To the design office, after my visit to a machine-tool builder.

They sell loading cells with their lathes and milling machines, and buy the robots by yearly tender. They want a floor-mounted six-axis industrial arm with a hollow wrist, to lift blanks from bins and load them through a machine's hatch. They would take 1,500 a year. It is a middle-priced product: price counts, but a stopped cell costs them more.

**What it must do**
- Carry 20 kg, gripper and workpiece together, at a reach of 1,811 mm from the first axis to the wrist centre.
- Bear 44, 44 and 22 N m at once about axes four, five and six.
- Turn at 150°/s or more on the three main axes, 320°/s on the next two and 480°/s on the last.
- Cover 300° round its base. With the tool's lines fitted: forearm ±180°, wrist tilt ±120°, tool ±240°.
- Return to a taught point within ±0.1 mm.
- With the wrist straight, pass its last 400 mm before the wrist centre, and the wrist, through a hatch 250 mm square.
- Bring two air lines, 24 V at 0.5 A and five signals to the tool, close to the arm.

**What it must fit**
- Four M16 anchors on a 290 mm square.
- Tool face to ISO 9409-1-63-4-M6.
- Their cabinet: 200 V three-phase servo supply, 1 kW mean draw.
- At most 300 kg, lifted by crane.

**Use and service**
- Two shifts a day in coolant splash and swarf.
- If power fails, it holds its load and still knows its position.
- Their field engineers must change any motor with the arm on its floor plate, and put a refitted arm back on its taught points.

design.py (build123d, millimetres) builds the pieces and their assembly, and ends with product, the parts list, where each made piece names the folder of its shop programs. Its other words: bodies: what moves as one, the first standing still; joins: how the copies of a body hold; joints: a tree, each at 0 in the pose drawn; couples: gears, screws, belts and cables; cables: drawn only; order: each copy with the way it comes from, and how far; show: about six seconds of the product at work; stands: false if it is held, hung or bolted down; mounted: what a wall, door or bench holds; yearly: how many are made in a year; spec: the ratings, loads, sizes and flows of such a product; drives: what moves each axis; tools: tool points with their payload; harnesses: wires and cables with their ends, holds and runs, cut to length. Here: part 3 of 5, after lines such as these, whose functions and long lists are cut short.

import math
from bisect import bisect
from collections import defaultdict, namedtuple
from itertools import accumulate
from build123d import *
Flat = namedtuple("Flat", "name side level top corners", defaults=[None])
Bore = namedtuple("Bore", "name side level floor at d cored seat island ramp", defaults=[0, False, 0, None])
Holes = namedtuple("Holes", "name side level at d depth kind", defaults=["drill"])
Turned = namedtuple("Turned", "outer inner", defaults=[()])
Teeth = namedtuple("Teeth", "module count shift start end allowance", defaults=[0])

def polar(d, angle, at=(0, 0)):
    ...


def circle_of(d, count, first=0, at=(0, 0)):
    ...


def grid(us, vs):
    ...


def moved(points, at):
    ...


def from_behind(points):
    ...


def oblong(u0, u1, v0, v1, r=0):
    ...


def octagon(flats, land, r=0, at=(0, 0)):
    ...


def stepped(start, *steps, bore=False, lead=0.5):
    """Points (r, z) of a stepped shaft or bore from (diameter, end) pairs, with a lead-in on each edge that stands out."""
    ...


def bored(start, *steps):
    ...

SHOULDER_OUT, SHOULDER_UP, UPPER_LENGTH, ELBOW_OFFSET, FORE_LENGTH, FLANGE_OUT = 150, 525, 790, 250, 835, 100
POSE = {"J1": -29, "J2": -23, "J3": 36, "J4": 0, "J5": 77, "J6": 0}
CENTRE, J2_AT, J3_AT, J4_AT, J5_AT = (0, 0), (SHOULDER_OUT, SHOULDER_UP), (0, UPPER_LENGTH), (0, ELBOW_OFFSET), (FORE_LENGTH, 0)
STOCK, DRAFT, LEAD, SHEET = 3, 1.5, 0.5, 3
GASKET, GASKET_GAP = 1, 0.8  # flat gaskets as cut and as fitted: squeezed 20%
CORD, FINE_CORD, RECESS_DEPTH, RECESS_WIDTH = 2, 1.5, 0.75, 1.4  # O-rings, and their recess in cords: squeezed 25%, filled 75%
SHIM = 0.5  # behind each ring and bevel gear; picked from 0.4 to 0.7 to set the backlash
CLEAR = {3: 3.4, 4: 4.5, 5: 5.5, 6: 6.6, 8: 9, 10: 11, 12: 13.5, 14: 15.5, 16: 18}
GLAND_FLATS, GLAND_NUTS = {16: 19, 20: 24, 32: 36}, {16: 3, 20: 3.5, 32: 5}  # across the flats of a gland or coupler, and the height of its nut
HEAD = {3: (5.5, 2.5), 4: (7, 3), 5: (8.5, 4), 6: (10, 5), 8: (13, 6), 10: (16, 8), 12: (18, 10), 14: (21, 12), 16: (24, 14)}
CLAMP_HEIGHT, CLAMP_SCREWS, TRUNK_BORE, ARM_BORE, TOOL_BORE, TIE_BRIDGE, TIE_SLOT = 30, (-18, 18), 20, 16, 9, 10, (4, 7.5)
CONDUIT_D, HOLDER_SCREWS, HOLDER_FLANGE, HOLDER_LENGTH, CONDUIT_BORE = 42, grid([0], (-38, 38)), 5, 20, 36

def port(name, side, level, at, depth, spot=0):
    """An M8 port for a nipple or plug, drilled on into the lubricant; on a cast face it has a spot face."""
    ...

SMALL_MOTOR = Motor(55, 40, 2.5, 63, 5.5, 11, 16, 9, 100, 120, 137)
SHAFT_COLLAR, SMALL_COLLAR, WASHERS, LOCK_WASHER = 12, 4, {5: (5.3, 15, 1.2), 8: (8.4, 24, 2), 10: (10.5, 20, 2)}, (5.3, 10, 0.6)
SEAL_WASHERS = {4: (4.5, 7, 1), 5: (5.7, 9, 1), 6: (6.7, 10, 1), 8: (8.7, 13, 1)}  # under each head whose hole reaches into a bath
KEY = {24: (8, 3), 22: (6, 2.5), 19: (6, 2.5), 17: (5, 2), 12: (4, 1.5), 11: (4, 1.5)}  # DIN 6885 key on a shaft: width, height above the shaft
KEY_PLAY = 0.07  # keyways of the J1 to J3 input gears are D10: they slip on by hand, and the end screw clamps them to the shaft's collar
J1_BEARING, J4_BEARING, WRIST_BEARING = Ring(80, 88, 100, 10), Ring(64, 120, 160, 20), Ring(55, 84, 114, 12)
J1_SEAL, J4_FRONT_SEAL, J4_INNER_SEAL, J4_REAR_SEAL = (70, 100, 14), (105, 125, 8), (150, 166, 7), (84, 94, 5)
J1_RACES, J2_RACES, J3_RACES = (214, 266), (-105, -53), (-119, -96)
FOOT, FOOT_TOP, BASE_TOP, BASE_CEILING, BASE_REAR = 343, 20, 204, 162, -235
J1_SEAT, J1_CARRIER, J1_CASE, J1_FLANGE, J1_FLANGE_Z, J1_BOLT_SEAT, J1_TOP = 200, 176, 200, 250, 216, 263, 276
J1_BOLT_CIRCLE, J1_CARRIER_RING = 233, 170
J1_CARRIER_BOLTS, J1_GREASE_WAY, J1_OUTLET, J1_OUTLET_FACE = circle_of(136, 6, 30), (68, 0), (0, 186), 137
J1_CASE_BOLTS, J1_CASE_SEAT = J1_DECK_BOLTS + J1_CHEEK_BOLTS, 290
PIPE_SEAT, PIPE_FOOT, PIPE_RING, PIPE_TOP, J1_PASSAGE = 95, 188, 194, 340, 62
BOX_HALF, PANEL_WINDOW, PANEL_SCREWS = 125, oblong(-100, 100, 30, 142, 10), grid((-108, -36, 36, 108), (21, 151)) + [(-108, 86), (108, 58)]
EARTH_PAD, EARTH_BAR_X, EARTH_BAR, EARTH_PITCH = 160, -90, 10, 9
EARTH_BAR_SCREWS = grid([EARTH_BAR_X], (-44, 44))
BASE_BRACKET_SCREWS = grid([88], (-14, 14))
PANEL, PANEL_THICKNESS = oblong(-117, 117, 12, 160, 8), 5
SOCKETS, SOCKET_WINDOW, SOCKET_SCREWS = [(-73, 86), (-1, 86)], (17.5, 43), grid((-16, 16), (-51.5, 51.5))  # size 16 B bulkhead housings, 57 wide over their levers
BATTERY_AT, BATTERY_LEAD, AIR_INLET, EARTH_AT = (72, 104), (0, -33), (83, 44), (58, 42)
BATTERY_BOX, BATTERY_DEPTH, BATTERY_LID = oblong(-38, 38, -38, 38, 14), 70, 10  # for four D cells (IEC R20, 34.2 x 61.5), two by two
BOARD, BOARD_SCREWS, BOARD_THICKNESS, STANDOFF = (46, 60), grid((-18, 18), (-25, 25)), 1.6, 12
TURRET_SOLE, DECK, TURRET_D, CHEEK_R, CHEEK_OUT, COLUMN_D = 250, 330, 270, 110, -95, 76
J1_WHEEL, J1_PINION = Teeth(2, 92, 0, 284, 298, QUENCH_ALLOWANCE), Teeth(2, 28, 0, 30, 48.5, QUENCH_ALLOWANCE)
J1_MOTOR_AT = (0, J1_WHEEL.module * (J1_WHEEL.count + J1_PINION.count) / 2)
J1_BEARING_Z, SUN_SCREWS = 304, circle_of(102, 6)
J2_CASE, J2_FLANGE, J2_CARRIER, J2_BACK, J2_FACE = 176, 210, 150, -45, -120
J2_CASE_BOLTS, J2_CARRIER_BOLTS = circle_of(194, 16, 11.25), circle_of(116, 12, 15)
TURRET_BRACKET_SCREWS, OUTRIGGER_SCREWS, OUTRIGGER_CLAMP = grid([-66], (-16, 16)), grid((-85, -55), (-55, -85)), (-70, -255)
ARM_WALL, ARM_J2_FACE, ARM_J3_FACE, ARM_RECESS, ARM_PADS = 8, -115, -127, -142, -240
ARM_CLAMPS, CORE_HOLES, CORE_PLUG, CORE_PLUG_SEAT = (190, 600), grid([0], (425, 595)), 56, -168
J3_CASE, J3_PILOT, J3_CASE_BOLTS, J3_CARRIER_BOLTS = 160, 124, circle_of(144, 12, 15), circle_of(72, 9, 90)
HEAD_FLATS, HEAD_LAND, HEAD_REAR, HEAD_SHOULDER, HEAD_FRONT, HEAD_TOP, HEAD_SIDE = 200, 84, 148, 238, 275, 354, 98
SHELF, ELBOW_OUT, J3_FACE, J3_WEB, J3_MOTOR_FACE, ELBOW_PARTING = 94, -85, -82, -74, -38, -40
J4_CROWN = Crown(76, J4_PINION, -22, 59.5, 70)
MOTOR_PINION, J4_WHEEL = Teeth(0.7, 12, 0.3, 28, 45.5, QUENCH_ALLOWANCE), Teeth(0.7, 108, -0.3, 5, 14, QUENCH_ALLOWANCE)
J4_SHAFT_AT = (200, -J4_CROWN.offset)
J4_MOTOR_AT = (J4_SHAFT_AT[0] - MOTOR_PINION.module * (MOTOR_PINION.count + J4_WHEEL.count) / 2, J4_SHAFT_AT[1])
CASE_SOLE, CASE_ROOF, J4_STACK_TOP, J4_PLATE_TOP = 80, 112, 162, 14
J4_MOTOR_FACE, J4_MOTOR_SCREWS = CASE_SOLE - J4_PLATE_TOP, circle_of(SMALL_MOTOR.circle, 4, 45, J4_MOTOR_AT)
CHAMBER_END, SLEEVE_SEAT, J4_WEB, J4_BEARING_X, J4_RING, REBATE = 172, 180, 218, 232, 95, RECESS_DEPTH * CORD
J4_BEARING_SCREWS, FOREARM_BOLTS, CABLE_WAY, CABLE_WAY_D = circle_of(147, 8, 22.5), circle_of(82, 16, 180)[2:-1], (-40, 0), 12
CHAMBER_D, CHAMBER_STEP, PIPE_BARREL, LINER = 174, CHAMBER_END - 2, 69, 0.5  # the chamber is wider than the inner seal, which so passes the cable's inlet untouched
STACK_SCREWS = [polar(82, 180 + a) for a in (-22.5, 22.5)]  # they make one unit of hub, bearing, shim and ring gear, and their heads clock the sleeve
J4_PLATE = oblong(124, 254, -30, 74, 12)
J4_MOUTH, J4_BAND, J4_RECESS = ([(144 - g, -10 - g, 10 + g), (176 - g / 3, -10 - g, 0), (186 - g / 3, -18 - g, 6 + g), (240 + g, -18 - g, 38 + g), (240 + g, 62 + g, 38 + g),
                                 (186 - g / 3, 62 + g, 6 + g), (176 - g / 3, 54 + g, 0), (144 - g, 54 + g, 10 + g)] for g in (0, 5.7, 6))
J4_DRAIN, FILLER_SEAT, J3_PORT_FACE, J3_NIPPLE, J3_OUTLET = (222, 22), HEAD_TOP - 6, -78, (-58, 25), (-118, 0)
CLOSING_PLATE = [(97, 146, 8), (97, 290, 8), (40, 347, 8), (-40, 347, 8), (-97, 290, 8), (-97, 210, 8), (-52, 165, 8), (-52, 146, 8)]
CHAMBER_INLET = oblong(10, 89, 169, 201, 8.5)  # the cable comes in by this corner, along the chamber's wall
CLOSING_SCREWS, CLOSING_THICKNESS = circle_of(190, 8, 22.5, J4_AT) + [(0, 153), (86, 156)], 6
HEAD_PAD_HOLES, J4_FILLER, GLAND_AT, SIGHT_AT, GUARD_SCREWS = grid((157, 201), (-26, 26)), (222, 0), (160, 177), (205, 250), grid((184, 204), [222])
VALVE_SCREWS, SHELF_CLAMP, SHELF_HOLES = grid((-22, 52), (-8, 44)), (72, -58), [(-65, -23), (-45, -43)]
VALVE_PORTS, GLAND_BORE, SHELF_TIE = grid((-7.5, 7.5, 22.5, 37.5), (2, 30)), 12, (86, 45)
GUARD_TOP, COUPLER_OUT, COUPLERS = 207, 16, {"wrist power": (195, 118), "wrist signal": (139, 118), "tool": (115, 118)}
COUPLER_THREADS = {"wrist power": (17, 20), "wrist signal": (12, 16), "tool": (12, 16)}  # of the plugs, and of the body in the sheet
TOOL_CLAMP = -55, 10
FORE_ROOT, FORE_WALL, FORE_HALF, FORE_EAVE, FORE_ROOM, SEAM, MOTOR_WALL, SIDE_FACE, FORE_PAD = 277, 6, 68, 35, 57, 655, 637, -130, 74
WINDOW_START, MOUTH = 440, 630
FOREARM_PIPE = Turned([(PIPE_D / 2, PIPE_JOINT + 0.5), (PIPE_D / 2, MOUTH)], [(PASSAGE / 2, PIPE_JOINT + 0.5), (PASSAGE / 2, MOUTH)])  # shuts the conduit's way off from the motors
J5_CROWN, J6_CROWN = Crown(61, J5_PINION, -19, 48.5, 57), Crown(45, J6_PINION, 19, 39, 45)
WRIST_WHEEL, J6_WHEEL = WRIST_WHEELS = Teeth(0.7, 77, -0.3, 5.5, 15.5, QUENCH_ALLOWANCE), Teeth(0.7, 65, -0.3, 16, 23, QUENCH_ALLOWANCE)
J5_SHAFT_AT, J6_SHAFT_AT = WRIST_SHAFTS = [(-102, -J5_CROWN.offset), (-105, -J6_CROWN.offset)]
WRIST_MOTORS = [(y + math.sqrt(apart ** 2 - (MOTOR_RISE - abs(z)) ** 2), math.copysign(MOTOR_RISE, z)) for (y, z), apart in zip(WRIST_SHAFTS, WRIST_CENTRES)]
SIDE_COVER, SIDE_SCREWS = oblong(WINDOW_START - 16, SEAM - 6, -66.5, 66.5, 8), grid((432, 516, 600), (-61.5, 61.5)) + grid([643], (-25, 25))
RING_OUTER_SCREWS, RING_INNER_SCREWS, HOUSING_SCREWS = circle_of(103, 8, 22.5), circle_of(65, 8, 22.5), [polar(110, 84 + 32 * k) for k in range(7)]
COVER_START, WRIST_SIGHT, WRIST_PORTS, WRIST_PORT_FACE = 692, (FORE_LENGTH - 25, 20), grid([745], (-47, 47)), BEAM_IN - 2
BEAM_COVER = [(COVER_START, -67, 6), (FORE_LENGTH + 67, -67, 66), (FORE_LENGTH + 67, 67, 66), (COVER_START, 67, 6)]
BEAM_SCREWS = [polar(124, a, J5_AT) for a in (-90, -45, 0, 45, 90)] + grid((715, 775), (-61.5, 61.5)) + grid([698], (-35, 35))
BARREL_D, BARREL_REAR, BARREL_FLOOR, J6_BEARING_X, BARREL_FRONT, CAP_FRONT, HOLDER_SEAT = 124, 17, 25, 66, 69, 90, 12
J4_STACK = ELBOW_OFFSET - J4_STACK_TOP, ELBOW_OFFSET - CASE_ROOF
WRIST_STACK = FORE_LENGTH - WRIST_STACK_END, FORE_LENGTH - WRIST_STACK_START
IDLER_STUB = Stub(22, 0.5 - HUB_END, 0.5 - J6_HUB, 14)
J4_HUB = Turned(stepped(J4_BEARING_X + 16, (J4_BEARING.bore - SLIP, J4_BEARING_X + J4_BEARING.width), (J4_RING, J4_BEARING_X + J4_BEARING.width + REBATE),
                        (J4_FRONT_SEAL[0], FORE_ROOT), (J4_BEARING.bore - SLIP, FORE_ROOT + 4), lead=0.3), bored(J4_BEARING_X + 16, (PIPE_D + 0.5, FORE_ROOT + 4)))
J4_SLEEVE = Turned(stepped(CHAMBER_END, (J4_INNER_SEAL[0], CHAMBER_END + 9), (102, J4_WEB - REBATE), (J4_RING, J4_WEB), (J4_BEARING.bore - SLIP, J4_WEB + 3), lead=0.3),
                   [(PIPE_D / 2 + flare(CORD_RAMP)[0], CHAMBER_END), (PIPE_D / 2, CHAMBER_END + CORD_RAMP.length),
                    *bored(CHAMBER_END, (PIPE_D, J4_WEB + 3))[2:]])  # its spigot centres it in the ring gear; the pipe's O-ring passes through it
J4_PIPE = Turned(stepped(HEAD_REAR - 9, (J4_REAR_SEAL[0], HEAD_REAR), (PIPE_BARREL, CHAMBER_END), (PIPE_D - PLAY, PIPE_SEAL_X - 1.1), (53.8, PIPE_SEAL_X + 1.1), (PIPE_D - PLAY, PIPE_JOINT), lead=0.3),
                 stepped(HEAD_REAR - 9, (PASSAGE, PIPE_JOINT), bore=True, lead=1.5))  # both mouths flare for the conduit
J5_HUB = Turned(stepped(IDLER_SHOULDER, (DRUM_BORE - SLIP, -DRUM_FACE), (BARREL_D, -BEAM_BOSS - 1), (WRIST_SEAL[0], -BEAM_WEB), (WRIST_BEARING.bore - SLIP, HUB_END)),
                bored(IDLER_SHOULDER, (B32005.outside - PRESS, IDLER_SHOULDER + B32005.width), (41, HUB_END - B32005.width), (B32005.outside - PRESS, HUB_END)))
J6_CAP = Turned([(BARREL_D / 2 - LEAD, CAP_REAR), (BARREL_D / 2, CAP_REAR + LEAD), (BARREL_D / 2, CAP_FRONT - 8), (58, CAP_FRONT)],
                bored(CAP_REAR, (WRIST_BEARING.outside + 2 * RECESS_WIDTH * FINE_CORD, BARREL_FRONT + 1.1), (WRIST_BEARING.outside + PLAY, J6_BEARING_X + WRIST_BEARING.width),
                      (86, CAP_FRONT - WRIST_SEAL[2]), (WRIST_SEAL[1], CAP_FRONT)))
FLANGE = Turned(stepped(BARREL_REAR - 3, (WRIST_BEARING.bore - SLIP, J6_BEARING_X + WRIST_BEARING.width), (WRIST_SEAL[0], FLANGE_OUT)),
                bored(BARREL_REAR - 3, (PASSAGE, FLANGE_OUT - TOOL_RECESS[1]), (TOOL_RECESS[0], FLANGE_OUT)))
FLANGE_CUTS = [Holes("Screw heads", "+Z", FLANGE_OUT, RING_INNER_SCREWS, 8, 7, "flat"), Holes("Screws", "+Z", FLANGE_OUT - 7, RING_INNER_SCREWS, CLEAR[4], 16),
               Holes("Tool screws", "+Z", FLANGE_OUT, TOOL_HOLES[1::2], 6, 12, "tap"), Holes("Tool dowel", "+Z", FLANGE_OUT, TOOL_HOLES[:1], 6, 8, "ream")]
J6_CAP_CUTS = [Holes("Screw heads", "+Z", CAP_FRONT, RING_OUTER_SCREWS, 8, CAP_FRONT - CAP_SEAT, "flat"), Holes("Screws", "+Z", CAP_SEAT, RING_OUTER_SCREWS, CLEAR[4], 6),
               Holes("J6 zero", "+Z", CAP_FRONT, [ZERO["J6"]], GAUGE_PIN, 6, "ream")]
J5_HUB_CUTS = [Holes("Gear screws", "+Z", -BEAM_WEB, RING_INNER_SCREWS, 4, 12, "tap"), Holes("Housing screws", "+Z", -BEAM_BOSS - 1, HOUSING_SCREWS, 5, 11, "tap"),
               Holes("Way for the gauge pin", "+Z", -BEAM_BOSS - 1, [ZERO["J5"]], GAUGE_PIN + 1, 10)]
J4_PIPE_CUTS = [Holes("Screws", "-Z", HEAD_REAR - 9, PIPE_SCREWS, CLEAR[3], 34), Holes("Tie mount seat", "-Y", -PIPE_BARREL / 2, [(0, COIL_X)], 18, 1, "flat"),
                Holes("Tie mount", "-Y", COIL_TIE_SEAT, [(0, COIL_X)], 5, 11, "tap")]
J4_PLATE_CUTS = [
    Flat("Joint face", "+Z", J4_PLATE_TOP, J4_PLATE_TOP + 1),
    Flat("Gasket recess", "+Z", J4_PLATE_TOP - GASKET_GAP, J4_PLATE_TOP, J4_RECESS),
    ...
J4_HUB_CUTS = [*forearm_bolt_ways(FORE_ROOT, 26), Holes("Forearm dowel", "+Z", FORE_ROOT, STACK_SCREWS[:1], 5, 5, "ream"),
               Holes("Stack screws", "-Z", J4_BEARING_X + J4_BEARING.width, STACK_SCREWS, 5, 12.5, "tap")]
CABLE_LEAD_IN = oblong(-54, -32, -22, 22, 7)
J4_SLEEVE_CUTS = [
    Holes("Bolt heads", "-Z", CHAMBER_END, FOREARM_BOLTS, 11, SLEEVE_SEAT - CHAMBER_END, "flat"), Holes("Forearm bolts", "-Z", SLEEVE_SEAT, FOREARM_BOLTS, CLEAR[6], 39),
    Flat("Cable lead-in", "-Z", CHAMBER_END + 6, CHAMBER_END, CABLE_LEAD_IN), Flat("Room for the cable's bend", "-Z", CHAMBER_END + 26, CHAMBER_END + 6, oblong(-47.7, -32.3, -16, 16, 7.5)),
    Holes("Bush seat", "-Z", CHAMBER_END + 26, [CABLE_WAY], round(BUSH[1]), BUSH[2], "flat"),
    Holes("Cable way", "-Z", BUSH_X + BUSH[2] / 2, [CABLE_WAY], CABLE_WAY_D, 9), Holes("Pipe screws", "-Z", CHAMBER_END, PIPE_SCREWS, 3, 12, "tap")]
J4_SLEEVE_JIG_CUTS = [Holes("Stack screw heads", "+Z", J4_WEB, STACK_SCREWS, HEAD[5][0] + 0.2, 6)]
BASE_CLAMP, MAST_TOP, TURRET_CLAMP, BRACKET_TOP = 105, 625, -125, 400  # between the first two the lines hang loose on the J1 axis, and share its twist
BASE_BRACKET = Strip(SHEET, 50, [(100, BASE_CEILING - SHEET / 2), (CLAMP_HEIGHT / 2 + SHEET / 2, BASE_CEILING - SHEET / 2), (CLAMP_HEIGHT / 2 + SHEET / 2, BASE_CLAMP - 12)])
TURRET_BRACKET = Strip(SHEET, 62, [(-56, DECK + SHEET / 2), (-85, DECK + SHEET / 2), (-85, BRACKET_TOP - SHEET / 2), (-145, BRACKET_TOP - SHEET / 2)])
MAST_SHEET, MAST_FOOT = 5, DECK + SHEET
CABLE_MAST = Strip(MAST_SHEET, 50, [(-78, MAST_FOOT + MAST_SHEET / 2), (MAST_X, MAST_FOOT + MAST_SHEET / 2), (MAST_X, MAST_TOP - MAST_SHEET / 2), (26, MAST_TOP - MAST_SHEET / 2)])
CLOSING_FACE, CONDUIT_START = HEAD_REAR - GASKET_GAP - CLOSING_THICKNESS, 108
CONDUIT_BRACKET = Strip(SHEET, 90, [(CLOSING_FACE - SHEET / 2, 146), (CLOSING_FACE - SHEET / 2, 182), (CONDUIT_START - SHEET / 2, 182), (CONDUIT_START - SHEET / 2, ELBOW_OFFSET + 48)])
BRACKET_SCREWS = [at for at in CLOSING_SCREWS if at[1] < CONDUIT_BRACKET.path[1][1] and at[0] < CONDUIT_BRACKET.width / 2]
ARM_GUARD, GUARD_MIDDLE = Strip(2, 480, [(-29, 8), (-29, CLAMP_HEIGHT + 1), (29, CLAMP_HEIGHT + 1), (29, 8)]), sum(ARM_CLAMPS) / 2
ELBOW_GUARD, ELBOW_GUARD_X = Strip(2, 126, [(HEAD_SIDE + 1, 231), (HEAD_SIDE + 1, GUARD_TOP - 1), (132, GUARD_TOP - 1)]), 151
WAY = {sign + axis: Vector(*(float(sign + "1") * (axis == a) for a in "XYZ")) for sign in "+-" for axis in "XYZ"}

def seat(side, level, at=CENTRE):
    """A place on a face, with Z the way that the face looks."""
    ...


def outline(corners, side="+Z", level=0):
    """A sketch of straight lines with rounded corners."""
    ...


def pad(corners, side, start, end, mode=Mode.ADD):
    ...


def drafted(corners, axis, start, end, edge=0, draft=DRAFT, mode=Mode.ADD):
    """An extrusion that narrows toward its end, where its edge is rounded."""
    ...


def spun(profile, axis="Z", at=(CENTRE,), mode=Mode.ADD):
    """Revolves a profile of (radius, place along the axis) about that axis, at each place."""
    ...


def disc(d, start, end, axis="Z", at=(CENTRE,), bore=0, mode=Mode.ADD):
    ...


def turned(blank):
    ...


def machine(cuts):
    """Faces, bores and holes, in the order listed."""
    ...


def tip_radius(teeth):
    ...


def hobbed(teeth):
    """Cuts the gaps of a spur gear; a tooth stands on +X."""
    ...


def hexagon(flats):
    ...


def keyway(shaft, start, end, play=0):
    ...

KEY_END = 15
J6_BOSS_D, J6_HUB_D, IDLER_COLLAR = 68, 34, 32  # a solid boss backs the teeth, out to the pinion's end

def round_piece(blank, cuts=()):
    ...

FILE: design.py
def make_forearm_pipe():
    return round_piece(FOREARM_PIPE)


def make_j4_hub():
    return round_piece(J4_HUB, J4_HUB_CUTS)


def make_j4_sleeve():
    return round_piece(J4_SLEEVE, J4_SLEEVE_CUTS + J4_SLEEVE_JIG_CUTS)


def make_j4_pipe():
    return round_piece(J4_PIPE, J4_PIPE_CUTS)


def make_j5_hub():
    return round_piece(J5_HUB, J5_HUB_CUTS)


def make_j6_cap():
    return round_piece(J6_CAP, J6_CAP_CUTS)


def make_tool_flange():
    return round_piece(FLANGE, FLANGE_CUTS)


# ================================================================ Sheet pieces: outline or diameter, round holes (diameter, places), windows
Blank = namedtuple("Blank", "thickness corners holes windows", defaults=[(), ()])
CONNECTOR_PLATE = Blank(PANEL_THICKNESS, PANEL, [(CLEAR[5], PANEL_SCREWS), (8, moved([BATTERY_LEAD], BATTERY_AT))],
                        [oblong(y - SOCKET_WINDOW[0], y + SOCKET_WINDOW[0], z - SOCKET_WINDOW[1], z + SOCKET_WINDOW[1], 2) for y, z in SOCKETS])
CONNECTOR_PLATE_CUTS = [Holes("Socket screws", "+Z", PANEL_THICKNESS, [p for at in SOCKETS for p in moved(SOCKET_SCREWS, at)], 4, 7, "tap"),
                        Holes("Earth screw", "+Z", PANEL_THICKNESS, [EARTH_AT], 5, 7, "tap"), Holes("Air inlet", "+Z", PANEL_THICKNESS, [AIR_INLET], 12.5, 6),
                        Holes("Standoffs", "+Z", PANEL_THICKNESS, moved(BOARD_SCREWS, BATTERY_AT), CLEAR[3], 6)]
J4_PLATE_BLANK = Blank(J4_PLATE_TOP + 1, J4_PLATE)
CLOSING = Blank(CLOSING_THICKNESS, from_behind(CLOSING_PLATE), [(CLEAR[5], from_behind(CLOSING_SCREWS)), (J4_REAR_SEAL[1] - 6, [J4_AT])])
CLOSING_CUTS = [Bore("Seal seat", "+Z", CLOSING_THICKNESS, CLOSING_THICKNESS - J4_REAR_SEAL[2], [J4_AT], J4_REAR_SEAL[1], J4_REAR_SEAL[1] - 6, True)]
CLOSING_GASKET = Blank(GASKET, CLOSING_PLATE, [(CLEAR[5], CLOSING_SCREWS), (CHAMBER_D + 2, [J4_AT])], [CHAMBER_INLET])
# Self-adhesive slip film on the two faces that the flat cable's edges run between; the sleeve's covers its bolt holes
SLEEVE_LINER = Blank(LINER, J4_INNER_SEAL[1] - 2, [(PIPE_BARREL + 0.5, [CENTRE])], [CABLE_LEAD_IN])
PLATE_LINER = Blank(LINER, CHAMBER_D, [(J4_REAR_SEAL[1] - 6, [CENTRE])])
FOREARM_COVER = Blank(SHEET, SIDE_COVER, [(CLEAR[4], SIDE_SCREWS)])
FOREARM_GASKET = Blank(GASKET, SIDE_COVER, [(CLEAR[4], SIDE_SCREWS)], [oblong(WINDOW_START, MOTOR_WALL, -55, 55, 6)])
WRIST_COVER = Blank(SHEET, BEAM_COVER, [(CLEAR[4], BEAM_SCREWS), (16.3, [WRIST_SIGHT])])
WRIST_GASKET = Blank(GASKET, BEAM_COVER, [(CLEAR[4], BEAM_SCREWS)], [[(COVER_START + 14, -55, 4), (FORE_LENGTH + 55, -55, 54), (FORE_LENGTH + 55, 55, 54), (COVER_START + 14, 55, 4)]])
J4_PLATE_GASKET = Blank(GASKET, J4_BAND, windows=[J4_MOUTH])
CONNECTOR_GASKET = Blank(GASKET, PANEL, [(CLEAR[5], PANEL_SCREWS)], [PANEL_WINDOW])
J4_SHIM = Blank(SHIM, J4_RING - 0.5, [(J4_BEARING.bore + 0.3, [CENTRE]), (CLEAR[6], FOREARM_BOLTS), (5.2, STACK_SCREWS), (CABLE_WAY_D, [CABLE_WAY])])
WRIST_SHIM = Blank(SHIM, WRIST_BEARING.split - 2, [(WRIST_BEARING.bore + 0.3, [CENTRE]), (CLEAR[4], RING_INNER_SCREWS)])
IDLER_SHIM = Blank(SHIM, IDLER_COLLAR, [(IDLER_STUB.d + 0.2, [CENTRE])])
OUTRIGGER = Blank(5, oblong(OUTRIGGER_CLAMP[0] - 27, OUTRIGGER_CLAMP[0] + 27, OUTRIGGER_CLAMP[1] - 27, -44, 6), [(CLEAR[6], OUTRIGGER_SCREWS)])
OUTRIGGER_CUTS = [Holes("Clamp screws", "+Z", OUTRIGGER.thickness, moved(grid([0], CLAMP_SCREWS), OUTRIGGER_CLAMP), 5, 7, "tap")]
BASE_BRACKET_CUTS = [Holes("Foot screws", "+Z", BASE_CEILING, BASE_BRACKET_SCREWS, CLEAR[5], 4), Holes("Clamp screws", "-X", CLAMP_HEIGHT / 2, grid(CLAMP_SCREWS, [BASE_CLAMP]), CLEAR[5], 4)]
TURRET_BRACKET_CUTS = [Holes("Foot screws", "-Z", DECK, TURRET_BRACKET_SCREWS, CLEAR[5], 4), Holes("Clamp screws", "+Z", BRACKET_TOP, grid([TURRET_CLAMP], CLAMP_SCREWS), CLEAR[5], 4)]
ARM_GUARD_CUTS = [Holes("Clamp screws", "+Z", CLAMP_HEIGHT + ARM_GUARD.thickness, grid(CLAMP_SCREWS, [z - GUARD_MIDDLE for z in ARM_CLAMPS]), CLEAR[5], 3)]
ELBOW_GUARD_CUTS = [Holes("Screws", "-X", HEAD_SIDE, [(ELBOW_GUARD_X - x, z) for x, z in GUARD_SCREWS], CLEAR[5], 3),
                    *[Holes(f"{name.capitalize()} coupler", "+Z", GUARD_TOP, [(y, ELBOW_GUARD_X - x)], COUPLER_THREADS[name][1] + 0.2, 3) for name, (x, y) in COUPLERS.items()]]
ELBOW_GUARD_TIP = Flat("Tapered tip", "+Z", GUARD_TOP - 3, ELBOW_GUARD.path[0][1], [(60, 43), (104, 43), (132, 66), (60, 66)])
CABLE_MAST_CUTS, MAST_EYE = [Holes("Foot screws", "-Z", MAST_FOOT, TURRET_BRACKET_SCREWS, CLEAR[5], 6)], Holes("Gland", "+Z", MAST_TOP, [CENTRE], 33, 6)
CONDUIT_BRACKET_CUTS = [Holes("Foot screws", "+X", CLOSING_FACE, BRACKET_SCREWS, CLEAR[5], 4), Holes("Holder screws", "+X", CONDUIT_START, moved(HOLDER_SCREWS, J4_AT), 4, 5, "tap")]
BRACKET_EYE = Holes("Way for the tool's lines", "+X", CONDUIT_START, [J4_AT], CONDUIT_BORE + 6, 4)


def flat_piece(blank, cuts=()):
    with BuildPart() as piece:
        with BuildSketch():
            if isinstance(blank.corners, list):
                add(outline(blank.corners))
            else:
                Circle(blank.corners / 2)
            for window in blank.windows:
                add(outline(window), mode=Mode.SUBTRACT)
            for d, places in blank.holes:
                with Locations(*places):
                    Circle(d / 2, mode=Mode.SUBTRACT)
        extrude(amount=blank.thickness)
        machine(cuts)
    return piece.part


def bends(strip):
    """Heading of each leg, and the angle of each bend, in radians."""
    headings = [math.atan2(b[1] - a[1], b[0] - a[0]) for a, b in zip(strip.path, strip.path[1:])]
    return headings, [(b - a + math.pi) % math.tau - math.pi for a, b in zip(headings, headings[1:])]


def bent_piece(strip, cuts):
    """A strip of one thickness; each bend has an inner radius of one thickness."""
    t, (headings, turns) = strip.thickness, bends(strip)
    sides = [[(*polar(way * t / math.cos(turn / 2), math.degrees(heading + turn / 2) + 90, at), (t if way * turn > 0 else 2 * t) if turn else 0)
              for at, heading, turn in zip(strip.path, headings[:1] + headings, [0, *turns, 0])] for way in (1, -1)]
    with BuildPart() as piece:
        pad(sides[0] + sides[1][::-1], "+Y", -strip.width / 2, strip.width / 2)
        machine(cuts)
    return piece.part


def make_j4_motor_plate():
    return flat_piece(J4_PLATE_BLANK, J4_PLATE_CUTS)


def make_connector_plate():
    return flat_piece(CONNECTOR_PLATE, CONNECTOR_PLATE_CUTS)


def make_closing_plate():
    return flat_piece(CLOSING, CLOSING_CUTS)


def make_closing_gasket():
    return flat_piece(CLOSING_GASKET)


def make_sleeve_liner():
    return flat_piece(SLEEVE_LINER)


def make_plate_liner():
    return flat_piece(PLATE_LINER)


def make_forearm_cover():
    return flat_piece(FOREARM_COVER)


def make_forearm_gasket():
    return flat_piece(FOREARM_GASKET)


def make_wrist_cover():
    return flat_piece(WRIST_COVER)


def make_wrist_gasket():
    return flat_piece(WRIST_GASKET)


def make_j4_plate_gasket():
    return flat_piece(J4_PLATE_GASKET)


def make_connector_gasket():
    return flat_piece(CONNECTOR_GASKET)


def make_j4_shim():
    return flat_piece(J4_SHIM)


def make_wrist_shim():
    return flat_piece(WRIST_SHIM)


def make_idler_shim():
    return flat_piece(IDLER_SHIM)


def make_outrigger():
    return flat_piece(OUTRIGGER, OUTRIGGER_CUTS)


def make_base_bracket():
    return bent_piece(BASE_BRACKET, BASE_BRACKET_CUTS)


def make_turret_bracket():
    return bent_piece(TURRET_BRACKET, TURRET_BRACKET_CUTS)


def make_cable_mast():
    return bent_piece(CABLE_MAST, [MAST_EYE, *CABLE_MAST_CUTS])


def make_conduit_bracket():
    return bent_piece(CONDUIT_BRACKET, [BRACKET_EYE, *CONDUIT_BRACKET_CUTS])


def make_arm_guard():
    return bent_piece(ARM_GUARD, ARM_GUARD_CUTS)


def make_elbow_guard():
    return bent_piece(ELBOW_GUARD, [ELBOW_GUARD_TIP, *ELBOW_GUARD_CUTS])


def make_backup_board():
    """Shares the battery among the six encoders, behind a fuse and a diode"""
    return flat_piece(Blank(BOARD_THICKNESS, oblong(-BOARD[0] / 2, BOARD[0] / 2, -BOARD[1] / 2, BOARD[1] / 2), [(3.2, BOARD_SCREWS)]))


# ================================================================ Bought parts
def shank(d, length):
    tip = min(0.12 * d, 0.6)
    return [(0, -length), (d / 2 - tip, -length), (d / 2, tip - length)]

def make_screw(standard, d, length):
    head, key = HEAD[d]
    with BuildPart() as screw:
        if standard == "ISO4762":
            spun(shank(d, length) + [(d / 2, 0), (head / 2, 0), (head / 2, 0.9 * d), (head / 2 - 0.1 * d, d), (0, d)])
            pad(hexagon(key), "+Z", 0.45 * d, d, Mode.SUBTRACT)
        elif standard == "ISO7380":
            r = {4: 3.8, 5: 4.75, 8: 7}[d]
            spun(shank(d, length) + [(d / 2, 0), (r, 0), (r, 0.08 * d), (0.78 * r, 0.42 * d, d / 2), (0.42 * r, 0.55 * d), (0, 0.55 * d)])
            pad(hexagon(0.6 * d), "+Z", 0.22 * d, d, Mode.SUBTRACT)
        else:
            spun(shank(d, length) + [(d / 2, -0.62 * d), (1.12 * d, 0), (0, 0)])
            pad(hexagon(0.6 * d), "+Z", -0.44 * d, 0, Mode.SUBTRACT)
    return screw.part


def make_key(stub):
    width, height = KEY[stub.d]
    with BuildPart() as key:
        with BuildSketch(Plane.YZ.offset(stub.d / 2 + height)):
            with Locations((0, stub.end - math.copysign(stub.key / 2, stub.end))):
                SlotOverall(stub.key, width, rotation=90)
        extrude(amount=-width)
    return key.part


def make_cone(bearing):
    """The inner ring of a taper roller bearing, on its back face."""
    start, rise = bearing.width - bearing.cup, (bearing.mouth - bearing.throat) / 2 / bearing.cup
    track = [(bearing.mouth / 2 - 0.05 - rise * (z - start), z) for z in (start, bearing.cone)]
    return round_piece(Turned([(bearing.rib / 2, 0), (bearing.rib / 2, start), *track], stepped(0, (bearing.bore, bearing.cone), bore=True, lead=0.3)))


def make_cup(bearing):
    start = bearing.width - bearing.cup
    return round_piece(Turned(stepped(start, (bearing.outside, bearing.width), lead=0.3), [(bearing.mouth / 2, start), (bearing.throat / 2, bearing.width)]))


def make_ring(bore, outside, width):
    edge = 0.3 if width > 4 else 0.1
    return round_piece(Turned(stepped(0, (outside, width), lead=edge), stepped(0, (bore, width), bore=True, lead=edge)))


def make_dowel():
    return round_piece(Turned(stepped(0, (5.01, 10))))  # m6


def make_o_ring(bore, cord):
    with BuildPart() as ring:
        Torus((bore + cord) / 2, cord / 2)
    return ring.part


def make_lip_seal(shaft, outside, width):
    lip, r = shaft / 2 - 0.15, outside / 2 + 0.15  # the lip and the rubber jacket are drawn as sold, before they are squeezed
    with BuildPart() as seal:
        spun([(lip + 1, 0), (r, 0), (r, width), (r - 1.2, width), (r - 1.2, 1.5), (lip + 2, 1.5), (lip + 1.4, width - 0.6), (lip, width - 0.6), (lip, width - 1.4)])
    return seal.part


def raceway(d, places, axis="Z", mode=Mode.ADD):
    for at in places:
        size = 2.5 if mode is Mode.ADD else 2.6
        spun([(d / 2 - size, at), (d / 2, at - size), (d / 2 + size, at), (d / 2, at + size)], axis, mode=mode)


def make_outer_race(ring, screws=(), d=0, sunk=0):
    """The outer ring of a large bearing, with its tapped or counterbored mounting holes."""
    with BuildPart() as race:
        disc(ring.outside, 0, ring.width, bore=ring.split + 0.1)
        raceway(ring.split, [ring.width / 2], mode=Mode.SUBTRACT)
        if screws:
            disc(CLEAR[d] if sunk else d, 0, ring.width, at=screws, mode=Mode.SUBTRACT)
        if sunk:
            disc(HEAD[d][0] + 1, ring.width - sunk, ring.width, at=screws, mode=Mode.SUBTRACT)
    return race.part


def make_inner_race(ring, holes=()):
    with BuildPart() as race:
        disc(ring.split, 0, ring.width, bore=ring.bore)
        raceway(ring.split, [ring.width / 2])
        for d, places in holes:
            disc(d, 0, ring.width, at=places, mode=Mode.SUBTRACT)
    return race.part


def motor_sockets(motor):
    """Mouth and way out of the power and the encoder socket."""
    if motor is SMALL_MOTOR:
        return ((10, 0, -motor.cap - 3), (0, 0, -1)), ((-12, 0, -motor.cap - 3), (0, 0, -1))
    return ((motor.side / 2 + 16, 0, 22 - motor.brake), (1, 0, 0)), ((54, 0, 20 - motor.cap), (1, 0, 0))


def make_stator(motor, tapped=0):
    """Flange, frame and windings of a servo motor; its shaft points to +Z."""
    with BuildPart() as stator:
        pad(octagon(motor.side, motor.side - 4 if motor is SMALL_MOTOR else motor.side - 14), "+Z", -motor.flange, 0)
        pad(octagon(motor.side, 0.36 * motor.side), "+Z", -motor.stator, -motor.flange)
        turned(Turned(stepped(-1, (motor.pilot, motor.spigot))))
        disc(motor.shaft + 0.1, -motor.stator, motor.spigot, mode=Mode.SUBTRACT)
        disc(motor.side / 2 + 1, 8 - motor.stator, -motor.flange - 6, mode=Mode.SUBTRACT)
        disc(tapped or motor.hole, -motor.flange, 0, at=circle_of(motor.circle, 4, 45), mode=Mode.SUBTRACT)
        if motor is SMALL_MOTOR:  # O-ring groove round the pilot
            disc(motor.pilot + 2 * RECESS_WIDTH * FINE_CORD, -RECESS_DEPTH * FINE_CORD, 0, bore=motor.pilot, mode=Mode.SUBTRACT)
    return stator.part


def make_brake(motor):
    with BuildPart() as brake:
        pad(octagon(motor.side - 2, 0.36 * motor.side, 4), "+Z", -motor.brake, -motor.stator)
        if motor is not SMALL_MOTOR:
            (x, _, z), _ = motor_sockets(motor)[0]
            pad(oblong(-15, 15, z - 15, z + 15, 3), "+X", x - 18, x - 13)
            disc(23, x - 13, x, "X", [(0, z)])
        disc(motor.shaft + 2, -motor.brake, -motor.stator, mode=Mode.SUBTRACT)
        disc(0.7 * motor.side + 2, -motor.stator - 14, -motor.stator - 8, mode=Mode.SUBTRACT)
    return brake.part


def make_encoder(motor):
    r = min(motor.side / 2 - 3, 44)
    with BuildPart() as encoder:
        spun([(0, -motor.cap), (r - 2, -motor.cap, r / 6), (r, -motor.brake), (0, -motor.brake)])
        if motor is SMALL_MOTOR:
            for ((x, _, z), _), d in zip(motor_sockets(motor), (12, 8)):
                disc(d, z, z + 4, at=[(x, 0)])
        else:
            (x, _, z), _ = motor_sockets(motor)[1]
            disc(14, r - 6, x, "X", [(0, z)])
        disc(1.4 * r, -motor.brake - 12, -motor.brake, mode=Mode.SUBTRACT)
    return encoder.part


def make_rotor(motor):
    """Shaft, magnets, brake disc and code disc."""
    with BuildPart() as rotor:
        disc(motor.shaft, -motor.brake - 8, motor.reach)
        disc(motor.side / 2, 10 - motor.stator, -motor.flange - 8)
        disc(0.7 * motor.side, -motor.stator - 13.5, -motor.stator - 8.5)
        disc(0.4 * motor.side, -motor.brake - 8, -motor.brake - 6)
        (width, height), small = KEY[motor.shaft], motor is SMALL_MOTOR
        disc(motor.shaft + 6, motor.spigot + 0.5, SMALL_COLLAR if small else SHAFT_COLLAR)
        pad(oblong(0, motor.shaft / 2 + height, 0.02 - width / 2, width / 2 - 0.02), "+Z", *((SMALL_COLLAR + 0.5, KEY_END - 0.5) if small else (17, motor.reach - 2)))
        if not small:
            disc(8, motor.reach - 22, motor.reach, mode=Mode.SUBTRACT)
    return rotor.part


def make_j1_case():
    with BuildPart() as case:
        turned(Turned(stepped(BASE_TOP + 2, (J1_CASE, J1_FLANGE_Z), (J1_FLANGE, TURRET_SOLE), (J1_CASE, J1_TOP - 4)), bored(BASE_TOP + 2, (J1_CARRIER + 0.1, J1_TOP - 4))))
        raceway(J1_CARRIER, J1_RACES, mode=Mode.SUBTRACT)
        disc(10, TURRET_SOLE - 20, TURRET_SOLE, at=J1_CASE_BOLTS, mode=Mode.SUBTRACT)
    return case.part


def make_j1_carrier():
    with BuildPart() as carrier:
        turned(Turned(stepped(J1_SEAT, (J1_CARRIER_RING, J1_SEAT + REBATE), (J1_CARRIER, J1_TOP)), bored(J1_SEAT, (73, 240), (88.1, J1_TOP))))
        raceway(J1_CARRIER, J1_RACES)
        disc(CLEAR[14], J1_SEAT, J1_TOP, at=J1_CARRIER_BOLTS, mode=Mode.SUBTRACT)
        disc(23, J1_BOLT_SEAT - 2, J1_TOP, at=J1_CARRIER_BOLTS, mode=Mode.SUBTRACT)
        disc(8, J1_SEAT, J1_TOP, at=[J1_GREASE_WAY], mode=Mode.SUBTRACT)
    return carrier.part


def make_j1_sun():
    with BuildPart() as sun:
        turned(Turned(stepped(240.1, (88, J1_TOP + 0.5), (112, J1_WHEEL.start), (81.9, J1_WHEEL.start + 3)), bored(240.1, (73, J1_WHEEL.start + 3))))
        disc(6, J1_TOP, J1_WHEEL.start, at=SUN_SCREWS, mode=Mode.SUBTRACT)
    return sun.part


def make_j2_case():
    with BuildPart() as case:
        disc(J2_CASE, CHEEK_OUT, J2_BACK, "Y", bore=J2_CARRIER + 0.1)
        disc(J2_FLANGE, ARM_J2_FACE + 2, CHEEK_OUT, "Y", bore=J2_CARRIER + 0.1)
        raceway(J2_CARRIER, J2_RACES, "Y", Mode.SUBTRACT)
        disc(CLEAR[8], ARM_J2_FACE, CHEEK_OUT, "Y", J2_CASE_BOLTS, mode=Mode.SUBTRACT)
        disc(13.6, ARM_J2_FACE, CHEEK_OUT - 10, "Y", J2_CASE_BOLTS, mode=Mode.SUBTRACT)
    return case.part


def make_j2_carrier():
    with BuildPart() as carrier:
        disc(J2_CARRIER, J2_FACE, J2_BACK, "Y")
        raceway(J2_CARRIER, J2_RACES, "Y")
        disc(40.1, J2_FACE + 6, J2_BACK, "Y", mode=Mode.SUBTRACT)
        disc(12, J2_FACE, J2_FACE + 6, "Y", mode=Mode.SUBTRACT)
        disc(12, J2_FACE, J2_FACE + 22, "Y", J2_CARRIER_BOLTS, mode=Mode.SUBTRACT)
    return carrier.part


def make_j3_case():
    with BuildPart() as case:
        spun([(0, ARM_J3_FACE - 5), (J3_PILOT / 2, ARM_J3_FACE - 5), (J3_PILOT / 2, ARM_J3_FACE), (J3_CASE / 2, ARM_J3_FACE), (J3_CASE / 2, ARM_J3_FACE + 19), (66, ARM_J3_FACE + 19),
              (66, ELBOW_OUT - 5), (J3_PILOT / 2 + 0.05, ELBOW_OUT - 5), (J3_PILOT / 2 + 0.05, ARM_J3_FACE + 2), (0, ARM_J3_FACE + 2)], "Y")
        raceway(J3_PILOT, J3_RACES, "Y", Mode.SUBTRACT)
        disc(CLEAR[6], ARM_J3_FACE, ARM_J3_FACE + 19, "Y", J3_CASE_BOLTS, mode=Mode.SUBTRACT)
        machine(port("Grease outlet", "-X", J3_PORT_FACE, [J3_OUTLET], 18, 2))
    return case.part


def make_j3_carrier():
    with BuildPart() as carrier:
        disc(J3_PILOT, ARM_J3_FACE + 2.1, J3_FACE, "Y", bore=34.1)
        raceway(J3_PILOT, J3_RACES, "Y")
        disc(10, J3_FACE - 16, J3_FACE, "Y", J3_CARRIER_BOLTS, mode=Mode.SUBTRACT)
    return carrier.part


def make_input_gear(motor, d, end, teeth):
    """The sun gear that comes with a cycloidal reducer, keyed and screwed to the motor's shaft."""
    with BuildPart() as gear:
        turned(Turned(stepped(SHAFT_COLLAR, (d, end - 14), (2 * tip_radius(Teeth(1.5, teeth, 0, 0, 0)), end)), bored(SHAFT_COLLAR, (motor.shaft + 0.03, motor.reach), (9, motor.reach + 8), (14, end))))
        keyway(motor.shaft, SHAFT_COLLAR, motor.reach, KEY_PLAY)
        hobbed(Teeth(1.5, teeth, 0, end - 12, end))
    return gear.part


def make_clamp(bore):
    """A two-piece clamp block with a rubber liner, on z = 0, its bore along Y."""
    with BuildPart() as clamp:
        pad(oblong(-24, 24, -10, 10, 4), "+Z", 0, CLAMP_HEIGHT)
        disc(bore, -10, 10, "Y", [(0, CLAMP_HEIGHT / 2)], mode=Mode.SUBTRACT)
        disc(CLEAR[5], 0, CLAMP_HEIGHT, at=grid(CLAMP_SCREWS, [0]), mode=Mode.SUBTRACT)
    return clamp.part


def make_grommet(d):
    """Lines the mouth of a pipe of that bore."""
    with BuildPart() as grommet:
        spun([(d / 2 - 1.5, -14), (d / 2 - 0.5, -14), (d / 2 + 0.2, -12), (d / 2 + 0.2, 0), (d / 2 + 3, 0), (d / 2 + 3, 3, 1), (d / 2 - 1.5, 3, 3)])
    return grommet.part


def make_tie_mount(bridge, slot):
    with BuildPart() as mount:
        disc(5, -7, 0)
        pad(oblong(-5, 5, -7, 7, 2), "+Z", 0, bridge)
        pad(oblong(-6, 6, -3, 3), "+Z", *slot, Mode.SUBTRACT)
    return mount.part


def make_socket():
    with BuildPart() as socket:
        pad(oblong(-21.5, 21.5, -56.5, 56.5, 4), "+Z", 0, 4)
        pad(oblong(-21, 21, -46, 46, 4), "+Z", 4, 28)
        pad(oblong(-17, 17, -42, 42, 2), "+Z", -10, 0)
        for way in (-1, 1):  # a locking lever on two pivots at each end
            disc(6, -28.5, 28.5, "X", [(24 * way, 12)])
            for x in (-28.5, 25.5):
                pad([(18 * way, 7, 2), (30 * way, 7, 2), (62 * way, 30, 2), (62 * way, 38, 2), (18 * way, 38, 2)], "+X", x, x + 3)
            pad(oblong(*sorted((57 * way, 61 * way)), 31, 37), "+X", -26, 26)
        pad(oblong(-17, 17, -42, 42, 2), "+Z", 16, 28, Mode.SUBTRACT)
        disc(CLEAR[4], 0, 4, at=SOCKET_SCREWS, mode=Mode.SUBTRACT)
        disc(2.5, 8, 16, at=grid(range(-9, 10, 6), range(-27, 28, 6)), mode=Mode.SUBTRACT)
    return socket.part


def make_coupler(mouth, thread):
    """A bulkhead coupler that takes a plug on each side."""
    with BuildPart() as coupler:
        disc(thread, -8, 0)
        pad(hexagon(GLAND_FLATS[thread]), "+Z", 0, 3)
        disc(mouth, -COUPLER_OUT, COUPLER_OUT)
    return coupler.part


def make_earth_bar():
    with BuildPart() as bar:
        pad(oblong(-EARTH_BAR / 2, EARTH_BAR / 2, -50, 50), "+Z", 0, EARTH_BAR)
        terminals = [EARTH_PITCH * (k - 3.5) for k in range(8)]
        disc(6, EARTH_BAR, EARTH_BAR + 3, at=grid([0], terminals))
        disc(4, -EARTH_BAR / 2, 2, "X", grid(terminals, [EARTH_BAR / 2]), mode=Mode.SUBTRACT)
        disc(CLEAR[5], 0, EARTH_BAR, at=[(0, y) for _, y in EARTH_BAR_SCREWS], mode=Mode.SUBTRACT)
    return bar.part


def make_conduit_holder():
    """A split cup whose rib lies in a corrugation: the conduit can turn in it, but not pull out. Its floor is open to the conduit's full bore."""
    with BuildPart() as holder:
        pad([(0, -62, 9), (24, 0, 20), (0, 62, 9), (-24, 0, 20)], "+Z", 0, HOLDER_FLANGE)
        turned(Turned(stepped(0, (CONDUIT_D + 10, HOLDER_LENGTH), lead=1)))
        disc(CONDUIT_D + 0.5, HOLDER_FLANGE, HOLDER_LENGTH, mode=Mode.SUBTRACT)
        disc(CONDUIT_D + 1, HOLDER_LENGTH - 6, HOLDER_LENGTH - 4, bore=CONDUIT_D - 3)
        disc(CONDUIT_BORE, 0, HOLDER_FLANGE, mode=Mode.SUBTRACT)
        disc(CLEAR[4], 0, HOLDER_FLANGE, at=HOLDER_SCREWS, mode=Mode.SUBTRACT)
    return holder.part


def make_battery_box():
    with BuildPart() as box:
        drafted(BATTERY_BOX, "Z", 0, BATTERY_DEPTH)
        drafted(BATTERY_BOX, "Z", BATTERY_DEPTH, BATTERY_DEPTH + BATTERY_LID, edge=3)
        disc(3, 0, 8, at=BOARD_SCREWS, mode=Mode.SUBTRACT)
        disc(7, -7, 0, at=[BATTERY_LEAD])
    return box.part


def make_standoff():
    with BuildPart() as standoff:
        pad(hexagon(5.5), "+Z", 0, STANDOFF)
        disc(3, -11, 0)
        disc(3, STANDOFF - 7, STANDOFF, mode=Mode.SUBTRACT)
    return standoff.part


def make_air_inlet():
    with BuildPart() as inlet:
        disc(12, -16, 16)
        pad(hexagon(17), "+Z", 0, 4)
        disc(4, -16, 16, mode=Mode.SUBTRACT)
    return inlet.part


def make_nut(d, flats, height, insert=0):
    edge = flats / 16
    with BuildPart() as nut:
        pad(hexagon(flats), "+Z", 0, height)
        spun([(d / 2, 0), (flats / 2, 0), (0.58 * flats, edge), (0.58 * flats, height - edge), (flats / 2, height), (d / 2, height)], mode=Mode.INTERSECT)
        if insert:
            spun([(d / 2, height), (0.47 * flats, height), (0.4 * flats, height + insert), (d / 2, height + insert)])
    return nut.part


def make_gland(thread, length, bore, height):
    with BuildPart() as gland:
        disc(thread, -length, 0)
        pad(hexagon(GLAND_FLATS[thread]), "+Z", 0, 4)
        spun([(0, 4), (thread / 2 + 1, 4), (thread / 2 + 1, height, 3), (0, height)])
        disc(bore, -length, height, mode=Mode.SUBTRACT)
    return gland.part


def make_sight_glass():
    with BuildPart() as glass:
        disc(16, -12, 0)
        pad(hexagon(21), "+Z", 0, 6)
        disc(13, 5, 6, mode=Mode.SUBTRACT)
    return glass.part


def make_nipple():
    with BuildPart() as nipple:
        spun([(0, -7), (4, -7), (4, 5), (2.2, 9), (3.3, 12), (2, 15), (0, 15)])
        pad(hexagon(11), "+Z", 0, 5)
    return nipple.part


def make_valve_block():
    """Three solenoid valves on a manifold; the middle one has two coils and twice the width, and feeds the clamping hose.
    One row of bosses is their outlets, the other their socket, supply and exhausts"""
    with BuildPart() as block:
        pad(oblong(-28, 58, -14, 50, 4), "+Z", SHELF, SHELF + 6)
        pad(oblong(-15, 45, -14, 50, 2), "+Z", SHELF + 6, SHELF + 36)
        for start, finish in ((-14.5, -0.5), (0.5, 29.5), (30.5, 44.5)):
            pad(oblong(start, finish, -22, 54, 2), "+Z", SHELF + 36, SHELF + 66)
        disc(11, SHELF + 66, SHELF + 74, at=VALVE_PORTS)
        disc(CLEAR[5], SHELF, SHELF + 6, at=VALVE_SCREWS, mode=Mode.SUBTRACT)
    return block.part


def make_cap(d, rim):
    with BuildPart() as plug:
        spun([(0, 0), (d / 2 - 1.5, 0), (d / 2 - 1.5, -6), (d / 2 - 0.3, -6), (d / 2 + 0.2, -4.5), (d / 2 + 0.2, 0), (d / 2 + rim, 0), (d / 2 + rim, 1.5), (0, 1.5)])
    return plug.part


FLOOR = Location()
TURRET = Rot(0, 0, POSE["J1"])
SHOULDER = TURRET * Pos(SHOULDER_OUT, 0, SHOULDER_UP)
UPPER = SHOULDER * Rot(0, POSE["J2"], 0)
ARM_HEAD = UPPER * Pos(0, 0, UPPER_LENGTH)
ELBOW = ARM_HEAD * Rot(0, POSE["J3"], 0)
GEARBOX = ELBOW * Pos(0, 0, ELBOW_OFFSET)
FORE = GEARBOX * Rot(POSE["J4"], 0, 0)
BEAM_END = FORE * Pos(FORE_LENGTH, 0, 0)
WRIST = BEAM_END * Rot(0, POSE["J5"], 0)
TOOL = WRIST * Rot(POSE["J6"], 0, 0)
FLIP = Rot(180, 0, 0)


def spot(frame, *at):
    return [round(v, 4) for v in (frame * Pos(*(at or (0, 0, 0)))).position]


def way(frame, *along):
    return [round(v, 6) for v in (frame * Pos(*(along or (0, 0, 1)))).position - frame.position]


def up(frame, z):
    return frame * Pos(0, 0, z)


def bearing_of(frame, other):
    p = (frame.inverse() * other).position
    return math.degrees(math.atan2(p.Y, p.X))


def meshed(pinion, teeth, wheel, wheel_teeth):
    """The pinion's frame, turned until its teeth stand in the wheel's gaps."""
    same = round(Vector(way(pinion)).dot(Vector(way(wheel))))
    return pinion * Rot(0, 0, bearing_of(pinion, wheel) + (180 + same * bearing_of(wheel, pinion) * wheel_teeth.count) / teeth.count)


def crown_pinion(frame, crown, turned_by):
    """The frame of a face gear's pinion shaft, when the gear stands turned by that angle."""
    return frame * Plane((0, crown.offset, 0), x_dir=(0, 0, -1), z_dir=(1, 0, 0)).location * Rot(0, 0, turned_by * crown.count / crown.pinion.count)


J1_MOTOR = TURRET * seat("+Z", DECK, J1_MOTOR_AT) * Rot(0, 180, 0)
J2_MOTOR = SHOULDER * seat("-Y", 0) * Rot(0, 0, -90)
J3_MOTOR = ELBOW * seat("-Y", J3_MOTOR_FACE) * Rot(0, 0, 90)
J4_MOTOR = ELBOW * seat("+Z", J4_MOTOR_FACE, J4_MOTOR_AT)
J5_MOTOR, J6_MOTOR = (FORE * seat("+X", MOTOR_WALL, at) for at in WRIST_MOTORS)
J4_MESH = GEARBOX * Plane((J4_SHAFT_AT[0], 0, 0), x_dir=(0, 0, -1), z_dir=(-1, 0, 0)).location
J5_MESH, J6_MESH = (BEAM_END * Plane((0, y, 0), x_dir=(-1, 0, 0), z_dir=(0, -1, 0)).location for y, _ in WRIST_SHAFTS)
J4_SPINDLE, J5_SPINDLE, J6_SPINDLE = crown_pinion(J4_MESH, J4_CROWN, -POSE["J4"]), crown_pinion(J5_MESH, J5_CROWN, 180 - POSE["J5"]), crown_pinion(J6_MESH, J6_CROWN, 180 - POSE["J5"])
J4_WHEEL_AT, J5_WHEEL_AT, J6_WHEEL_AT = up(J4_SPINDLE, J4_STACK[1]), up(J5_SPINDLE, WRIST_STACK[1]), up(J6_SPINDLE, WRIST_STACK[1])
ROTORS = {"J1": meshed(J1_MOTOR, J1_PINION, TURRET, J1_WHEEL), "J2": J2_MOTOR, "J3": J3_MOTOR, "J4": meshed(J4_MOTOR, MOTOR_PINION, J4_WHEEL_AT, J4_WHEEL),
          "J5": meshed(J5_MOTOR, MOTOR_PINION, J5_WHEEL_AT, WRIST_WHEEL), "J6": meshed(J6_MOTOR, MOTOR_PINION, J6_WHEEL_AT, J6_WHEEL)}
J4_FIXED, J4_TURNING, J5_FIXED, J5_TURNING = GEARBOX * seat("+X", 0), FORE * seat("+X", 0), BEAM_END * seat("-Y", 0), WRIST * seat("-Y", 0)
J6_FIXED, J6_TURNING, IDLER = WRIST * seat("+X", 0), TOOL * seat("+X", 0), WRIST * seat("+Y", 0)
PANEL_IN = BASE_REAR - GASKET_GAP
PANEL_OUT = PANEL_IN - PANEL_THICKNESS
CONDUIT_ENDS = {"elbow": GEARBOX * seat("+X", CONDUIT_START), "wrist": WRIST * seat("-X", HOLDER_SEAT)}
CLAMPS = {"base": ("base", seat("-X", CLAMP_HEIGHT / 2, (0, BASE_CLAMP))), "turret": ("turret", TURRET * Pos(TURRET_CLAMP, 0, BRACKET_TOP) * Rot(0, 0, 90)),
          "outrigger": ("turret", TURRET * seat("+Z", DECK + OUTRIGGER.thickness, OUTRIGGER_CLAMP) * Rot(0, 0, 90)),
          "arm foot": ("upper arm", UPPER * seat("-Y", ARM_PADS, (0, ARM_CLAMPS[0]))),
          "arm head": ("upper arm", UPPER * seat("-Y", ARM_PADS, (0, ARM_CLAMPS[1]))), "shelf": ("elbow", ELBOW * seat("+Z", SHELF, SHELF_CLAMP)),
          "tool lines": ("elbow", ELBOW * seat("+Z", SHELF, TOOL_CLAMP))}

# ================================================================ Every copy, in the order of assembly
# Cap screws are of class 12.9. Every screw but the lubricant plugs and the earth screw is set with threadlocker.
PLACES, BODIES, JOINS, SCREWS, O_RINGS, BENCHES = defaultdict(list), defaultdict(list), [], {}, {}, [[]]


def copy(piece, body, place):
    PLACES[piece].append(place)
    BODIES[body].append(f"{piece}-{len(PLACES[piece])}")
    return BODIES[body][-1]


def step(names, frame, side="+Z", travel=300):
    """The travel is a length toward that side, or a list of straight moves."""
    moves = {"path": [way(frame, *move) for move in travel]} if isinstance(travel, list) else {"from": way(frame, *WAY[side]), "travel": travel}
    BENCHES[-1].append({"put": names, **(moves if BENCHES[-1] else {})})
    return names


def put(piece, body, place, side="+Z", travel=300, press=None):
    name, = step([copy(piece, body, place)], place, side, travel)
    if press:
        JOINS.append([name, press, "press"])
    return name


def screws(d, length, body, frame, side, level, places=(CENTRE,), standard="ISO4762", travel=300, sealed=False):
    if sealed:
        step([copy(f"Seal washer M{d}", body, frame * seat(side, level, at)) for at in places], frame, side, travel)
        level += float(side[0] + "1") * SEAL_WASHERS[d][2]
    piece = f"{ {'ISO4762': 'Cap', 'ISO7380': 'Button', 'ISO10642': 'Countersunk'}[standard]} screw M{d}x{length}"
    SCREWS[piece] = standard, d, length
    return step([copy(piece, body, frame * seat(side, level, at)) for at in places], frame, side, travel)


def plugs(body, frame, side, level, *places):
    screws(8, 10, body, frame, side, level, places, "ISO7380", 60, sealed=True)


def o_ring(bore, body, place, cord=CORD, side="+Z"):
    """An O-ring in its recess, which lies under that face."""
    O_RINGS[f"O-ring {bore}x{cord}"] = bore, cord
    put(f"O-ring {bore}x{cord}", body, up(place, -RECESS_DEPTH * cord / 2), side)


def sealant(*pair):
    JOINS.append([*pair, "glue"])  # liquid flange sealant between two bolted faces: it seals, and the bolts hold


def bench():
    BENCHES.append([])


def from_bench(name, frame, side="+Z", travel=300):
    steps = BENCHES.pop()
    BENCHES[-1].append({"group": name, "steps": steps})
    step(["@" + name], frame, side, travel)


def bearing(name, place, housing_body, shaft_body, side="+Z", housing=None, shaft=None):
    outer, inner = step([copy(f"{name} outer ring", housing_body, place), copy(f"{name} inner ring", shaft_body, place)], place, side)
    JOINS.extend([ring, on, "press"] for ring, on in ((outer, housing), (inner, shaft)) if on)
    return outer, inner


def servo(axis, size, body, place):
    """Opens a bench with a motor on it, for its pinion to go on."""
    bench()
    parts = step([copy(f"{size} motor {part}", body, place) for part in ("stator", "brake", "encoder")] + [copy(f"{size} motor rotor", f"{axis} rotor", ROTORS[axis])], place)
    if size in ("Small", "Wrist"):
        put("Motor pinion", f"{axis} rotor", ROTORS[axis], press=parts[3])  # keyed, and shrunk on up to the shaft's collar
        o_ring(SMALL_MOTOR.pilot, body, place, FINE_CORD)
    return parts


def cartridge(axis, frame, name, ring, stack, size, body):
    """A pinion shaft with its two bearings, their spacers and its key; it is pushed into its bore as one."""
    bench()
    shaft = put(f"{axis} pinion shaft", f"{axis} shaft", frame)
    bearing(name, up(frame, stack[0]), body, f"{axis} shaft", shaft=shaft)
    put(f"{size} inner spacer", f"{axis} shaft", up(frame, stack[0] + ring.cone))
    put(f"{size} spacer", body, up(frame, stack[0] + ring.width))
    bearing(name, up(frame, stack[1]) * FLIP, body, f"{axis} shaft", "-Z")
    put(f"{size} key", f"{axis} shaft", frame, "+X", 30)
    from_bench(f"{axis} pinion cartridge", frame)


def end_fixing(d, length, body, frame, level=0):
    put(f"Wide washer M{d}", body, up(frame, level))
    screws(d, length, body, frame, "+Z", level + WASHERS[d][2], standard="ISO7380")


def stop(name, casting_copy, body, place):
    pin = put(f"{name} pin", body, place, travel=90, press=casting_copy)
    put(f"{name} buffer", body, place, travel=90, press=pin)


def clamp(name, length=40):
    (body, place), on_sheet = CLAMPS[name], {"base": SHEET, "turret": SHEET}.get(name)
    HOLDERS[name] = put(f"Cable clamp {TRUNK_BORE if on_sheet else TOOL_BORE if name == 'tool lines' else ARM_BORE}", body, place, travel=60)
    if length:
        screws(5, length, body, place, "+Z", CLAMP_HEIGHT, grid(CLAMP_SCREWS, [0]), travel=60)
    if on_sheet:
        step([copy("Lock nut M5", body, place * seat("-Z", -on_sheet, at)) for at in grid(CLAMP_SCREWS, [0])], place, "-Z", 25)


def gasket(piece, body, face, side="+Z", travel=300):
    put(piece, body, up(face, (GASKET_GAP - GASKET) / 2), side, travel)


def conduit_holder(body, length):
    HOLDERS[body] = put("Conduit holder", body, CONDUIT_ENDS[body], travel=40)
    screws(4, length, body, CONDUIT_ENDS[body], "+Z", HOLDER_FLANGE, HOLDER_SCREWS, travel=40)


HOLDERS, MOTORS = {}, {}

# Base and J1
put("Base", "base", FLOOR)
put("Base bracket", "base", FLOOR, "-Z")
screws(5, 12, "base", FLOOR, "-Z", BASE_CEILING - SHEET, BASE_BRACKET_SCREWS)
clamp("base")
put("Earth bar", "base", seat("-Z", EARTH_PAD, (EARTH_BAR_X, 0)))  # on bare iron
screws(5, 20, "base", FLOOR, "-Z", EARTH_PAD - EARTH_BAR, EARTH_BAR_SCREWS)
bench()
put("J1 pipe", "base", FLOOR)
put("Pipe O-ring", "base", up(FLOOR, PIPE_RING), "-Z")
from_bench("J1 pipe", FLOOR)
o_ring(J1_CARRIER_RING, "base", up(FLOOR, J1_SEAT + REBATE))
step([copy("J1 reducer carrier", "base", FLOOR), copy("J1 reducer case", "turret", TURRET)], FLOOR)
step([copy("Spring washer M14", "base", seat("+Z", J1_BOLT_SEAT - 2, at)) for at in J1_CARRIER_BOLTS], FLOOR)
screws(14, 85, "base", FLOOR, "+Z", J1_BOLT_SEAT, J1_CARRIER_BOLTS)
bench()  # the sun stands on the press's table while the bearing goes on, and is then lowered into the reducer
put("J1 reducer sun", "J1 centre", TURRET)
put("J1 centre gear", "J1 centre", TURRET)
screws(6, 14, "J1 centre", TURRET, "+Z", J1_WHEEL.end - 6, SUN_SCREWS)
bearing("Bearing 6816", up(TURRET, J1_BEARING_Z), "turret", "J1 centre", shaft="J1 centre gear-1")  # its outer ring slides in the turret, which so lifts off
from_bench("J1 centre gear", FLOOR)
o_ring(J1_CASE, "turret", up(TURRET, TURRET_SOLE + REBATE))
bench()
put("Turret", "turret", TURRET)
